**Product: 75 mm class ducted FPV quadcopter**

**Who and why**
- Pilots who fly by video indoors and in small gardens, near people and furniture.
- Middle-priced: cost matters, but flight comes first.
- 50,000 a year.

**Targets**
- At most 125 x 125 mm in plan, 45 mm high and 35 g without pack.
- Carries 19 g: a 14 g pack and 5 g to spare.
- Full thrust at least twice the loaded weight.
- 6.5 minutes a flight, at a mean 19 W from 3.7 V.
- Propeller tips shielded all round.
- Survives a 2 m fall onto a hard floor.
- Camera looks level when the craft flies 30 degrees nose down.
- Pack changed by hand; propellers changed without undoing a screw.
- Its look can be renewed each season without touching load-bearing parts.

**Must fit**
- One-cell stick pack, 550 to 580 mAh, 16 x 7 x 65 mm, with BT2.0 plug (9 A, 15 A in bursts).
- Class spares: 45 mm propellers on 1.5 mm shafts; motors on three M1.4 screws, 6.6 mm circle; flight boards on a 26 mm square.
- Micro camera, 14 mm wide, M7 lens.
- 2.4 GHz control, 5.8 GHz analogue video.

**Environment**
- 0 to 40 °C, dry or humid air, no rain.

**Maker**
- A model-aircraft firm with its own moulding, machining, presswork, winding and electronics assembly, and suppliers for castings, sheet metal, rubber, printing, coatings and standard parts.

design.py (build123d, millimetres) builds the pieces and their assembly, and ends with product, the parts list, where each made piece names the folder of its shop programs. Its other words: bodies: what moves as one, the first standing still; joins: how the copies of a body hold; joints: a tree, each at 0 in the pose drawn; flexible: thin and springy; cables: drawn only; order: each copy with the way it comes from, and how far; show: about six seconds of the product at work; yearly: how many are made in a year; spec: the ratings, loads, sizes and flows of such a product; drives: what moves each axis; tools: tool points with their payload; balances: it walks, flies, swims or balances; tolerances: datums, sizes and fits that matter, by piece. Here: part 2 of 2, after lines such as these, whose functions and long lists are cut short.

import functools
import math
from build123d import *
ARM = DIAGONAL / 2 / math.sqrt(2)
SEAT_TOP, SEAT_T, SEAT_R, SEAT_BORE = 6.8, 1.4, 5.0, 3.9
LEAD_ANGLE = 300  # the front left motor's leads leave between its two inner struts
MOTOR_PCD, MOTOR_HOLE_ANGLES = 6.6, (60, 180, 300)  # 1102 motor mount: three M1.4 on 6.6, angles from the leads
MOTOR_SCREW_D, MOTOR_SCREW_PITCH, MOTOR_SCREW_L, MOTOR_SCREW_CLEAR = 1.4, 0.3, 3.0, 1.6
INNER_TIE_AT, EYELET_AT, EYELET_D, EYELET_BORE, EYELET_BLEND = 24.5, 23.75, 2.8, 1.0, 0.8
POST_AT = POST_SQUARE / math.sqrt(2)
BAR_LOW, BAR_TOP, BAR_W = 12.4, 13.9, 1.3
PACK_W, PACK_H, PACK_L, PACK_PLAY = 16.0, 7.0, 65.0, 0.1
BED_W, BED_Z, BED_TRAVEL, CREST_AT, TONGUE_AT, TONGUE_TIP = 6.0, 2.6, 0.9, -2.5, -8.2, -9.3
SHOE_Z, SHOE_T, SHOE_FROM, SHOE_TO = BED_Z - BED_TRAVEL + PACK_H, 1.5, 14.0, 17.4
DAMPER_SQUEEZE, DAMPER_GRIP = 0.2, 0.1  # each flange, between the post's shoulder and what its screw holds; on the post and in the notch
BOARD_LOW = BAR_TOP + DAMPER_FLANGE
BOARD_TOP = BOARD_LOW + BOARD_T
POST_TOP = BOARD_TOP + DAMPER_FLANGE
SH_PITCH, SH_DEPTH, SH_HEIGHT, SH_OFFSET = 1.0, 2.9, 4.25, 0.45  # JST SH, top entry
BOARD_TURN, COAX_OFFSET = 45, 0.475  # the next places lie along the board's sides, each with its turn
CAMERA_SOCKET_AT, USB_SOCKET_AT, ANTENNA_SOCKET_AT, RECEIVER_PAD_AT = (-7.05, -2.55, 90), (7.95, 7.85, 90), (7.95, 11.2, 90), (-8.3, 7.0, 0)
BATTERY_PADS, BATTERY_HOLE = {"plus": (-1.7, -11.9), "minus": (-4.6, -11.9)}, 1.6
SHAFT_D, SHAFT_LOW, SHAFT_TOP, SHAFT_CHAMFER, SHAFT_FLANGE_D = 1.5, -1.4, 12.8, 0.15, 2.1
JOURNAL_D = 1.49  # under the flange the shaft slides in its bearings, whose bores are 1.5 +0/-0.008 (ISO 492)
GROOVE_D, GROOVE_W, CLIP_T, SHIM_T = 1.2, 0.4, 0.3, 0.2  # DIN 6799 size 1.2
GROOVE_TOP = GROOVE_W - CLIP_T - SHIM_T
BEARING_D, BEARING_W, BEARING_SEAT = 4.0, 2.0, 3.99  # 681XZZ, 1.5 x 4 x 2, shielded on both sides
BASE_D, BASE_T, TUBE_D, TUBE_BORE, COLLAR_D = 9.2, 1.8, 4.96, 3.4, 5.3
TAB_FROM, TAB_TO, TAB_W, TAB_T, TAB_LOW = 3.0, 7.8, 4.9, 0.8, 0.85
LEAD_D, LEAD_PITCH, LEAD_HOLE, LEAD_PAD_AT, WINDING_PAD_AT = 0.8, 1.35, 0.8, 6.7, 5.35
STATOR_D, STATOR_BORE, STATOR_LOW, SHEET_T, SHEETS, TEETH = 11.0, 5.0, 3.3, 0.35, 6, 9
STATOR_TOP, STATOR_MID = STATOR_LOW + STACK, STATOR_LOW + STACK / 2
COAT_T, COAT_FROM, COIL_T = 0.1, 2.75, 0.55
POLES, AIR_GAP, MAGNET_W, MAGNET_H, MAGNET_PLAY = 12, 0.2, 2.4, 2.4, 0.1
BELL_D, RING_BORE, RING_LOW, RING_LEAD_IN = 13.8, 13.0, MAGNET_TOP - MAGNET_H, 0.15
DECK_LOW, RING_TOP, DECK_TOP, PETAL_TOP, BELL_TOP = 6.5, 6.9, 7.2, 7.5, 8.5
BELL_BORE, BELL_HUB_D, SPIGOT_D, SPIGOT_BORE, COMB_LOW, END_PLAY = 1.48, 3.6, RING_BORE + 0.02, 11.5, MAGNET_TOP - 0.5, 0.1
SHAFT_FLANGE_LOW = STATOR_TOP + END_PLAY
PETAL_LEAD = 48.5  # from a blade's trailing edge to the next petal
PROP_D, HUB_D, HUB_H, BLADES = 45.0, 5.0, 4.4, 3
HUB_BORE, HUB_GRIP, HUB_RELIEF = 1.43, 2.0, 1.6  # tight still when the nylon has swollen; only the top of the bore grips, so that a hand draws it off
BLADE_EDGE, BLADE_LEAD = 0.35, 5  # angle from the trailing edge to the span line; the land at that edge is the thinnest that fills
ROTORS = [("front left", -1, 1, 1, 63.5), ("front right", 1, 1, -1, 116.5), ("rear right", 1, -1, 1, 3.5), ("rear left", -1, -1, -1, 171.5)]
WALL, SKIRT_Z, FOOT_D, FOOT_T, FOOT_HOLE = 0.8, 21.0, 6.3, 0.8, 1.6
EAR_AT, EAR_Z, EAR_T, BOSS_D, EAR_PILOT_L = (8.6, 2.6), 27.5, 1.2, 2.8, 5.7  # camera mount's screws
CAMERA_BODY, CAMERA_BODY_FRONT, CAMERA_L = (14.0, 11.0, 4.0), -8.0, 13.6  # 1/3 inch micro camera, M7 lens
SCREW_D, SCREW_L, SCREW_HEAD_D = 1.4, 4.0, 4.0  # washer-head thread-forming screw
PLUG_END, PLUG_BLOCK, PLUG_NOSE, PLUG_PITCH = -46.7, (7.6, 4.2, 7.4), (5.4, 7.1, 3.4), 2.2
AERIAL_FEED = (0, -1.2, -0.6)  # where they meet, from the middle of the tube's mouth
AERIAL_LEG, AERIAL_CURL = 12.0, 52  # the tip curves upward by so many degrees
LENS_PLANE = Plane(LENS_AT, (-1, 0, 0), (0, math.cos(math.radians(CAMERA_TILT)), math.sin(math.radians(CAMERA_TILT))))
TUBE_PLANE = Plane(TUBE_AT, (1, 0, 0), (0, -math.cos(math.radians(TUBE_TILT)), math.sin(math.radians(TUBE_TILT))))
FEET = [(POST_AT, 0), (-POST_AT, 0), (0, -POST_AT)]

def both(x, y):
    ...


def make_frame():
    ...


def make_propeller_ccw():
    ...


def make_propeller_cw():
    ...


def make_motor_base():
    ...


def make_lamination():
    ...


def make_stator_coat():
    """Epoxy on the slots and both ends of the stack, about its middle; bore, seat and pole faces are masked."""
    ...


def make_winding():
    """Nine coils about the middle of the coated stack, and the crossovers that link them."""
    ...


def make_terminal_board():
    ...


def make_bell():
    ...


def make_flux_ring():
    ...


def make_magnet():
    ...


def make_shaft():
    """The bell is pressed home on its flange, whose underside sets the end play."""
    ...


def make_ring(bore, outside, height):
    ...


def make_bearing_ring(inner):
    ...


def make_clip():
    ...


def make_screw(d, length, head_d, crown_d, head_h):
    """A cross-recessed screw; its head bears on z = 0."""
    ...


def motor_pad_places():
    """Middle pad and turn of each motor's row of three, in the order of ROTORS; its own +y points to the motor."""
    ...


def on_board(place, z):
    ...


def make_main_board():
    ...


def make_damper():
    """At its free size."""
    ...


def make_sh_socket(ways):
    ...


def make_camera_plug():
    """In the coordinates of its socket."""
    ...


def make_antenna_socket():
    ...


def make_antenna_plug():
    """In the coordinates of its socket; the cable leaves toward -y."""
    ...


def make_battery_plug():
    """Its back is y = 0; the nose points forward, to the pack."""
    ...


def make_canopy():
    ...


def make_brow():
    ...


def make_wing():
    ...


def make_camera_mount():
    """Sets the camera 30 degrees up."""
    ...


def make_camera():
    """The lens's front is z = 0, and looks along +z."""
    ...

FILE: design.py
# ---------------------------------------------------------------- places

MOTORS = [Location((sx * ARM, sy * ARM, SEAT_TOP), math.degrees(math.atan2(sy * math.sin(math.radians(LEAD_ANGLE)), -sx * math.cos(math.radians(LEAD_ANGLE))))) for _, sx, sy, _, _ in ROTORS]
BELLS = [Location((sx * ARM, sy * ARM, SEAT_TOP), angle + spin * PETAL_LEAD) for _, sx, sy, spin, angle in ROTORS]
PROPS = [Location((sx * ARM, sy * ARM, SEAT_TOP + BELL_TOP), angle + spin * BLADE_LEAD) for _, sx, sy, spin, angle in ROTORS]
MOTOR_PADS = [Location((x, y, BOARD_LOW), turn) for x, y, turn in motor_pad_places()]
POSTS = [(0, POST_AT), *FEET]
BEARING_LEVELS = (0, STATOR_TOP - BEARING_W)
UPSIDE_DOWN = Rot(180, 0, 0)
CAMERA_SOCKET = on_board(CAMERA_SOCKET_AT, BOARD_TOP) * Pos(0, SH_OFFSET)
USB_SOCKET = on_board(USB_SOCKET_AT, BOARD_LOW) * UPSIDE_DOWN * Pos(0, SH_OFFSET)
ANTENNA_SOCKET = on_board(ANTENNA_SOCKET_AT, BOARD_TOP) * Pos(COAX_OFFSET, 0)
ANTENNA_PLUG = Location(ANTENNA_SOCKET.position)

if __name__ == "__main__":
    base, lamination, coat, winding, terminal = make_motor_base(), make_lamination(), make_stator_coat(), make_winding(), make_terminal_board()
    bell, flux_ring, magnet, shaft, clip = make_bell(), make_flux_ring(), make_magnet(), make_shaft(), make_clip()
    outer_ring, inner_ring, shim = make_bearing_ring(inner=False), make_bearing_ring(inner=True), make_ring(SHAFT_D + 0.05, 2.2, SHIM_T)
    motor_screw, screw = make_screw(MOTOR_SCREW_D, MOTOR_SCREW_L, 2.5, 2.4, 0.7), make_screw(SCREW_D, SCREW_L, SCREW_HEAD_D, 3.4, 0.9)
    ccw, cw, damper = make_propeller_ccw(), make_propeller_cw(), make_damper()
    tooth_turn = Rot(0, 0, 180 / TEETH)
    assembly = Compound(children=[
        Location() * make_frame(),  # Frame-1
        *[m * base for m in MOTORS],  # Motor base
        *[m * Pos(0, 0, STATOR_LOW + k * SHEET_T) * tooth_turn * lamination for m in MOTORS for k in range(SHEETS)],  # Stator lamination
        *[m * Pos(0, 0, STATOR_MID) * tooth_turn * coat for m in MOTORS],  # Stator coat
        *[m * Pos(0, 0, STATOR_MID) * tooth_turn * winding for m in MOTORS],  # Stator winding
        *[m * Pos(TAB_FROM, 0, TAB_LOW) * terminal for m in MOTORS],  # Motor terminal board
        *[m * Pos(0, 0, z) * outer_ring for m in MOTORS for z in BEARING_LEVELS],  # Bearing outer ring
        *[m * Pos(0, 0, z) * inner_ring for m in MOTORS for z in BEARING_LEVELS],  # Bearing inner ring
        *[b * shaft for b in BELLS],  # Motor shaft
        *[b * bell for b in BELLS],  # Rotor bell
        *[b * Pos(0, 0, RING_LOW) * flux_ring for b in BELLS],  # Rotor flux ring
        *[b * Location((0, 0, STATOR_MID), k * 360 / POLES) * magnet for b in BELLS for k in range(POLES)],  # Rotor magnet
        *[b * Pos(0, 0, -SHIM_T) * shim for b in BELLS],  # Shaft shim
        *[b * Pos(0, 0, -SHIM_T - CLIP_T) * clip for b in BELLS],  # Shaft clip
        *[m * Rot(0, 0, a) * Pos(MOTOR_PCD / 2, 0, -SEAT_T) * UPSIDE_DOWN * motor_screw for m in MOTORS for a in MOTOR_HOLE_ANGLES],  # Motor screw
        *[p * ccw for p in PROPS[0::2]],  # Propeller CCW
        *[p * cw for p in PROPS[1::2]],  # Propeller CW
        Pos(0, 0, BOARD_LOW) * make_main_board(),  # Main board-1
        *[Pos(x, y, BAR_TOP - DAMPER_SQUEEZE) * damper for x, y in POSTS],  # Board damper
        USB_SOCKET * make_sh_socket(4),  # USB socket-1
        CAMERA_SOCKET * make_sh_socket(3),  # Camera socket-1
        CAMERA_SOCKET * make_camera_plug(),  # Camera plug-1
        ANTENNA_SOCKET * make_antenna_socket(),  # Antenna socket-1
        ANTENNA_PLUG * make_antenna_plug(),  # Antenna plug-1
        Pos(0, PLUG_END, 0) * make_battery_plug(),  # Battery plug-1
        Location() * make_canopy(),  # Canopy-1
        Location() * make_brow(),  # Canopy brow-1
        Location() * make_wing(),  # Canopy wing-1
        Location() * make_camera_mount(),  # Camera mount-1
        LENS_PLANE.location * make_camera(),  # Camera-1
        Pos(0, POST_AT, POST_TOP) * screw,  # Flange screw-1
        *[Pos(x, y, POST_TOP + FOOT_T) * screw for x, y in FEET],  # Flange screw
        *[Pos(x, y, EAR_Z - EAR_T) * UPSIDE_DOWN * screw for x, y in both(*EAR_AT)],  # Flange screw
    ])


# ---------------------------------------------------------------- product


def of_motor(piece, motor, count=1):
    """The names of one motor's copies of a piece."""
    return [f"{piece}-{motor * count + k + 1}" for k in range(count)]


def at(place, *point):
    return list((place * Pos(*point)).position)


def along(place, *way):
    return list((place * Pos(*way)).position - place.position)


UP, DOWN = [0, 0, 1], [0, 0, -1]
TORQUE_PER_AMP = 60 / (2 * math.pi * 22000)  # N m, at 22,000 rpm a volt
bodies, joins, joints, drives, order, cables = {"frame": ["Frame-1"]}, [], [], [], [{"put": ["Frame-1"]}], []

for n, (name, sx, sy, spin, _) in enumerate(ROTORS):
    base, coat, winding, terminal, shaft, bell, ring, shim, clip = (f"{piece}-{n + 1}" for piece in (
        "Motor base", "Stator coat", "Stator winding", "Motor terminal board", "Motor shaft", "Rotor bell", "Rotor flux ring", "Shaft shim", "Shaft clip"))
    sheets, magnets = of_motor("Stator lamination", n, SHEETS), of_motor("Rotor magnet", n, POLES)
    outer, inner = of_motor("Bearing outer ring", n, 2), of_motor("Bearing inner ring", n, 2)
    propeller = f"Propeller {'CCW' if spin > 0 else 'CW'}-{n // 2 + 1}"
    bodies[f"{name} rotor"] = [shaft, bell, ring, *magnets, *inner, shim, clip, propeller]
    joins += [[r, base, "press"] for r in outer] + [[s, base, "glue"] for s in sheets] + [[m, seat, "glue"] for m in magnets for seat in (ring, bell)]
    joins += [[a, b, "glue"] for a, b in zip(sheets, sheets[1:])]  # stacked on a mandrel that keys in two slots, and baked together by their bonding varnish
    joins += [[coat, sheets[0], "glue"], [winding, coat, "glue"]]  # the coat is cured on the stack; the winding is varnished
    joins += [[terminal, base, "glue"], [bell, shaft, "press"], [ring, bell, "press"], [propeller, shaft, "press"], [clip, shaft, "snap"]]
    joints.append({"name": name, "type": "hinge", "on": "frame", "moves": f"{name} rotor", "at": [sx * ARM, sy * ARM, SEAT_TOP + STATOR_MID], "axis": [0, 0, spin]})
    # 5 A lasting, 6 A at peak; 45,000 rpm with the propeller
    drives.append({"joint": name, "by": [winding, magnets[0]], "rated": 5 * TORQUE_PER_AMP, "peak": 6 * TORQUE_PER_AMP, "speed": 45000 * 6, "brake": False})
    order += [
        {"group": f"{name} stator", "steps": [{"put": [sheets[0]]}, *[{"put": [s], "from": UP, "travel": 5} for s in sheets[1:]], {"put": [coat], "in_place": "poured"}, {"put": [winding], "in_place": "wound"}]},
        # the finished bell is balanced to 0.002 g mm with a dab of epoxy under its deck
        {"group": f"{name} bell", "steps": [{"put": [bell]}, {"put": [shaft], "from": DOWN, "travel": 10}, {"put": [ring], "from": DOWN, "travel": 10}, {"put": magnets, "from": DOWN, "travel": 10}]},
        # the leads' solder joints are cut back to 0.6 over the terminal board, 0.9 under the flux ring
        {"group": f"{name} motor", "steps": [
            {"put": [base]}, {"put": [outer[0], inner[0]], "from": DOWN, "travel": 5}, {"put": [outer[1], inner[1]], "from": UP, "travel": 5}, {"put": [terminal], "from": UP, "travel": 8},
            {"put": [f"@{name} stator"], "from": UP, "travel": 8}, {"put": [f"@{name} bell"], "from": UP, "travel": 12},
            {"put": [shim], "from": DOWN, "travel": 4}, {"put": [clip], "from": along(BELLS[n], -1, 0, 0), "travel": 8}]},
        {"put": [f"@{name} motor"], "from": UP, "travel": 20},
        {"put": of_motor("Motor screw", n, 3), "from": DOWN, "travel": 8},
    ]

joins += [[f"{socket} socket-1", "Main board-1", "solder"] for socket in ("USB", "Camera", "Antenna")]
joins += [["Camera plug-1", "Camera socket-1", "press"], ["Antenna plug-1", "Antenna socket-1", "press"]]  # held by a friction lock and by a spring ring
joins += [["Canopy brow-1", "Canopy-1", "snap"], ["Canopy wing-1", "Canopy-1", "snap"]]
order += [
    {"group": "flight controller", "steps": [
        {"put": ["Main board-1"]}, {"put": ["USB socket-1"], "from": DOWN, "travel": 8}, {"put": ["Camera socket-1", "Antenna socket-1"], "from": UP, "travel": 8},
        *[{"put": [f"Board damper-{k + 1}"], "from": [x / POST_AT, y / POST_AT, 0], "travel": 8} for k, (x, y) in enumerate(POSTS)]]},
    {"put": ["@flight controller"], "from": UP, "travel": 15},
    {"put": ["Battery plug-1"], "from": [0, -1, 0], "travel": 25},  # its leads are soldered to the board beforehand, and slip in sideways between the rear shoe and its bar
    {"put": ["Flange screw-1"], "from": UP, "travel": 10},  # then the motors' leads, put through the board from below, are soldered from above
    {"group": "head", "steps": [
        {"put": ["Canopy-1"]}, {"put": ["Camera-1"], "turn": {"at": at(LENS_PLANE.location, 0, 0, -3), "axis": [1, 0, 0], "angle": 12}, "path": [list(LENS_PLANE.z_dir * -7), [0, 0, -20]]},
        {"put": ["Camera mount-1"], "from": DOWN, "travel": 15}, {"put": ["Flange screw-5", "Flange screw-6"], "from": DOWN, "travel": 15}, {"put": ["Canopy brow-1", "Canopy wing-1"], "from": UP, "travel": 8}]},
    {"put": ["Camera plug-1", "Antenna plug-1"], "from": UP, "travel": 10},  # the head lies beside the board, on the slack of the camera's lead
    {"put": ["@head"], "from": UP, "travel": 15},
    {"put": ["Flange screw-2", "Flange screw-3", "Flange screw-4"], "from": UP, "travel": 25},
    {"put": ["Propeller CCW-1", "Propeller CCW-2", "Propeller CW-1", "Propeller CW-2"], "from": UP, "travel": 10},
]

# Rails. Cell, 3.7 V, 9 A lasting and 15 A in bursts: BT2.0 plug, white (+) and blue (-) 22 AWG leads, to the main board; pulling the plug isolates it.
#   As is usual in its class it has no fuse, and its pack no protection circuit: the processor measures the cell's voltage and current, holds the current to 15 A in bursts and 9 A lasting, and warns the pilot.
#   Four three-phase bridges on the cell, 5 A lasting and 8 A in a burst, of 12 A and 22 A transistors: three 28 AWG leads of 30 mm, soldered at both ends, terminal board, winding (delta). Rotor angle by back-EMF; no brake.
#     A motor's leads carry about 1.5 A in a hover. The plug usual in the class is listed for 1 A a contact, so they have none.
#   5 V, 1 A, from the board's step-up converter: video amplifier, and the camera by its red and black leads (yellow is video).
#   3.3 V from the board's regulators: processor, gyroscope, log memory, overlay, receiver, video transmitter. The radio link arms and stops the motors.
def cable(d, finish, *points):
    cables.append({"d": d, "finish": finish, "through": [["frame", list(point), list(way)] for point, way in points]})


for motor, pads in zip(MOTORS, MOTOR_PADS):
    for k in (-1, 0, 1):
        pad = pads * Pos(k * LEAD_PITCH, 0, 0)
        lead_z = TAB_LOW - LEAD_D / 2
        cable(LEAD_D, "black rubber", (at(motor, LEAD_PAD_AT - 0.6, k * LEAD_PITCH, lead_z), along(motor, 1, 0, 0)), (at(motor, TAB_TO + 3, k * (LEAD_D + 0.25), lead_z - 0.3), along(motor, 1, 0, -0.15)),
              (at(pad, 0, 3.8, -3.6), along(pads, 0, -1, 0)), (at(pad, 0, 0, 0), UP))
        cable(0.25, "copper", (at(motor, 4.4, k * 0.9, STATOR_LOW - COAT_T - COIL_T + 0.1), along(motor, 1, k * 0.3, -0.5)), (at(motor, WINDING_PAD_AT, k * LEAD_PITCH, TAB_LOW + TAB_T + 0.12), along(motor, 0.5, 0, -1)))

PLUG_FACE, OVER_SHOE, OVER_PACK = PLUG_END + PLUG_BLOCK[1], (SHOE_Z + SHOE_T + BAR_LOW) / 2, SHOE_Z + 1
for pole, colour, x_plug, x_pack, x_tie, x_bar in (("minus", "#1e8fe0", -1.1, -1.3, -2.9, -5.1), ("plus", "#f4f4f4", 1.0, 0.7, -1.0, -3.4)):
    cable(1.7, f"{colour} rubber", ((x_plug, PLUG_FACE, 5.8), (0, 1, 0.2)), ((x_pack, -PACK_L / 2, OVER_PACK), (-0.1, 1, 0.25)), ((x_tie, -INNER_TIE_AT, OVER_SHOE - 0.3), (-0.35, 1, 0.1)),
          ((x_bar, -POST_AT, OVER_SHOE), (-0.15, 1, 0)), ((*BATTERY_PADS[pole], BOARD_LOW), (0, 0.6, 1)))

# The camera's lead lies in a loop, so that the canopy lifts far enough to reach its plug
for k, colour in zip((-1, 0, 1), ("#c8281e", "black", "#e8c81e")):
    side = 0.7 * k
    cable(0.6, f"{colour} rubber", (at(LENS_PLANE.location, 2 + k * 0.8, 2.2, -CAMERA_L), -LENS_PLANE.z_dir), ((2.4, 2.0 - side, 23.5), (1, -0.1, 0)), ((6.0 - side, -1.8, 24.5), (0, -1, 0.6)),
          ((1.0, -5.0 + side, 27.5), (-1, -0.1, 0)), (at(CAMERA_SOCKET, k * SH_PITCH, 0.2, SH_HEIGHT + 1.6), DOWN))

# Video antenna: coaxial cable, sleeve and bare tip, out through the tube
FEED, CURL_R = TUBE_PLANE.location * Pos(AERIAL_FEED), AERIAL_LEG / math.radians(AERIAL_CURL)
AERIAL = [(at(place, 0, 0, 0), along(place, 0, 0, 1)) for place in (FEED * Pos(0, 0, -AERIAL_LEG), FEED, FEED * Pos(0, CURL_R) * Rot(-AERIAL_CURL, 0, 0) * Pos(0, -CURL_R))]
cable(0.8, "black rubber", (at(ANTENNA_PLUG, 0, -3.0, 1.7), (0, -1, 0)), ((-1.5, 4, 18.1), (0.2, -1, 0.1)), AERIAL[0])
cable(2.2, "black rubber", *AERIAL[:2])
cable(0.65, "light grey plastic", *AERIAL[1:])

# Receiver antenna: a quarter-wave wire of 31 mm, which arches across the canopy
cable(0.6, "black rubber", (at(on_board(RECEIVER_PAD_AT, BOARD_TOP), 0, 0, 0), UP), ((-7.5, -1.6, 25.5), (0.5, 0, 1)), ((0, -1.5, 30.4), (1, 0, 0)), ((9.3, -0.8, 23.5), (0.4, 0, -1)))


def flight(seconds, *turns):
    return {"move": {name: 360 * t for (name, *_), t in zip(ROTORS, turns)}, "seconds": seconds, "steady": True}


product = {
    "name": "75 mm class FPV whoop quadcopter",
    "yearly": 50000,
    "pieces": {
        "Frame": {"folder": "frame", "material": "PP", "finish": "#7dbaf5 plastic"},  # an impact copolymer
        "Canopy": {"folder": "canopy", "material": "PP", "finish": "white plastic"},  # an impact copolymer
        "Canopy brow": {"folder": "canopy_brow", "material": "PP", "finish": "white plastic"},
        "Canopy wing": {"folder": "canopy_wing", "material": "PP", "finish": "white plastic"},
        "Camera mount": {"folder": "camera_mount", "material": "PP", "finish": "white plastic", "flexible": True},
        "Propeller CCW": {"folder": "propeller_ccw", "material": "PA6", "finish": "white plastic"},
        "Propeller CW": {"folder": "propeller_cw", "material": "PA6", "finish": "white plastic"},
        "Board damper": {"folder": "board_damper", "material": "silicone", "finish": "black rubber"},
        "Main board": {"folder": "main_board", "material": "FR4", "finish": "black plastic"},
        "Motor terminal board": {"folder": "motor_terminal_board", "material": "FR4", "finish": "black plastic"},
        "Motor base": {"folder": "motor_base", "material": "aluminium 6061-T6", "finish": "#5f93c8 anodised aluminium",
                       "threads": [{"male": False, "d": MOTOR_SCREW_D, "pitch": MOTOR_SCREW_PITCH, "from": at(Rot(0, 0, a), MOTOR_PCD / 2, 0, 0), "to": at(Rot(0, 0, a), MOTOR_PCD / 2, 0, BASE_T)} for a in MOTOR_HOLE_ANGLES]},
        "Rotor bell": {"folder": "rotor_bell", "material": "aluminium 6061-T6", "finish": "#a5c8f0 anodised aluminium"},
        "Rotor flux ring": {"folder": "rotor_flux_ring", "material": "free-cutting steel 11SMnPb30", "finish": "nickel"},
        "Motor shaft": {"folder": "motor_shaft", "material": "stainless steel 420", "finish": "stainless steel"},
        "Stator lamination": {"folder": "stator_lamination", "material": "electrical steel M270-35A", "finish": "steel"},
        "Stator coat": {"bought": "epoxy resin for slot insulation, class F, 0.1 thick", "material": "resin", "finish": "#3c4a5a plastic", "grams": 0.03},
        "Stator winding": {"bought": "enamelled copper wire 0.25, wound on nine teeth for a 1102 brushless motor 22000 KV 3.7 V 5 A, sensorless", "material": "copper", "finish": "copper", "grams": 0.38},
        "Rotor magnet": {"bought": "N52H arc magnet 12.96 x 11.4 x 2.4, 2.4 wide, for 120 C", "material": "neodymium", "finish": "nickel", "grams": 0.034},
        "Bearing outer ring": {"bought": "shielded ball bearing 681XZZ 1.5x4x2", "material": "steel", "finish": "steel", "grams": 0.1},
        "Bearing inner ring": {"bought": "shielded ball bearing 681XZZ 1.5x4x2", "material": "steel", "finish": "steel", "grams": 0.035},
        "Shaft shim": {"bought": "shim washer 1.55x2.2x0.2", "material": "brass", "finish": "brass", "grams": 0.003},
        "Shaft clip": {"bought": "E-clip DIN 6799 size 1.2", "material": "spring steel", "finish": "blackened steel", "grams": 0.01},
        "Motor screw": {"bought": "cross-recessed pan head screw M1.4x3, thread lock", "material": "steel", "finish": "nickel", "grams": 0.055,
                        "threads": [{"male": True, "d": MOTOR_SCREW_D, "pitch": MOTOR_SCREW_PITCH, "from": [0, 0, 0], "to": [0, 0, -MOTOR_SCREW_L]}]},
        "Flange screw": {"bought": "cross-recessed washer-head screw for plastics 1.4x4", "material": "steel", "finish": "nickel", "grams": 0.1,
                         "threads": [{"male": True, "d": SCREW_D, "pitch": -0.45, "from": [0, 0, 0], "to": [0, 0, -SCREW_L]}]},
        "USB socket": {"bought": "JST SH 1.0 header, 4 ways, top entry", "material": "nylon", "finish": "white plastic", "grams": 0.1},
        "Camera socket": {"bought": "JST SH 1.0 header, 3 ways, top entry", "material": "nylon", "finish": "white plastic", "grams": 0.08},
        "Camera plug": {"bought": "JST SH 1.0 housing, 3 ways, with crimped leads", "material": "nylon", "finish": "white plastic", "grams": 0.1},
        "Antenna socket": {"bought": "U.FL receptacle", "material": "brass", "finish": "gold", "grams": 0.02},
        "Antenna plug": {"bought": "U.FL plug of the 5.8 GHz sleeve dipole", "material": "brass", "finish": "gold", "grams": 0.08},
        "Battery plug": {"bought": "BT2.0 angled plug 9 A, 15 A in bursts, with 22 AWG leads", "material": "nylon", "finish": "white plastic", "grams": 1.2},
        "Camera": {"bought": "micro FPV camera 1/3 inch 1200 TVL, 2.1 mm lens 160 degrees, 5 V 0.55 W", "material": "ABS", "finish": "black plastic", "grams": 1.45},
    },
    "bodies": bodies,
    "joins": joins,
    "joints": joints,
    "drives": drives,
    "tools": [{"on": "Frame-1", "at": [0, 0, BED_Z], "payload_kg": 0.019}],  # a 14 g pack in the cradle, and 5 g to spare
    "balances": True,  # it flies
    "tolerances": {
        "Motor base": {"general": "ISO 2768-fH", "features": [
            *[{"at": [BEARING_SEAT / 2, 0, z + BEARING_W / 2], "size": [-0.004, 0.004]} for z in BEARING_LEVELS], {"at": [TUBE_D / 2, 0, STATOR_MID], "size": [-0.01, 0.01]},
            *[{"at": [(TUBE_BORE + BEARING_SEAT) / 4, 0, z], "place": 0.015} for z in (BEARING_W, STATOR_TOP - BEARING_W)]]},
        "Stator lamination": {"features": [{"at": [STATOR_BORE / 2, 0, SHEET_T / 2], "size": [0, 0.04]}]},
        "Motor shaft": {"general": "ISO 2768-fH", "features": [
            {"at": [JOURNAL_D / 2, 0, STATOR_MID], "size": "js6"}, {"at": [SHAFT_D / 2, 0, PETAL_TOP], "size": "h6"},
            {"at": [(SHAFT_D + SHAFT_FLANGE_D) / 4, 0, SHAFT_FLANGE_LOW], "place": 0.015}, {"at": [(SHAFT_D + GROOVE_D) / 4, 0, GROOVE_TOP - GROOVE_W], "place": 0.015}]},
        "Rotor bell": {"general": "ISO 2768-fH", "features": [{"at": [BELL_BORE / 2, 0, PETAL_TOP], "size": "JS6"}, {"at": [SPIGOT_D / 2, 0, DECK_LOW], "size": [-0.006, 0.006], "position": 0.02}]},
        "Rotor flux ring": {"general": "ISO 2768-fH", "features": [{"at": [RING_BORE / 2, 0, MAGNET_H], "size": [-0.006, 0.006]}]},
        **{f"Propeller {hand}": {"features": [{"at": [HUB_BORE / 2, 0, HUB_H - HUB_GRIP / 2], "size": [-0.031, 0.031]}]} for hand in ("CCW", "CW")},
    },
    "cables": cables,
    "order": order,
    "show": [flight(1, 1, 1, 1, 1), flight(1, 4, 4, 4, 4), flight(1, 8, 6, 6, 8), flight(1, 10, 8, 10, 12), flight(1, 14, 10, 14, 14), flight(1, 16, 12, 16, 16)],
    "spec": {"grams": 29.8, "size": [109.3, 109.3, None], "volts": 3.7, "watts": 19, "run_hours": 0.108},
}
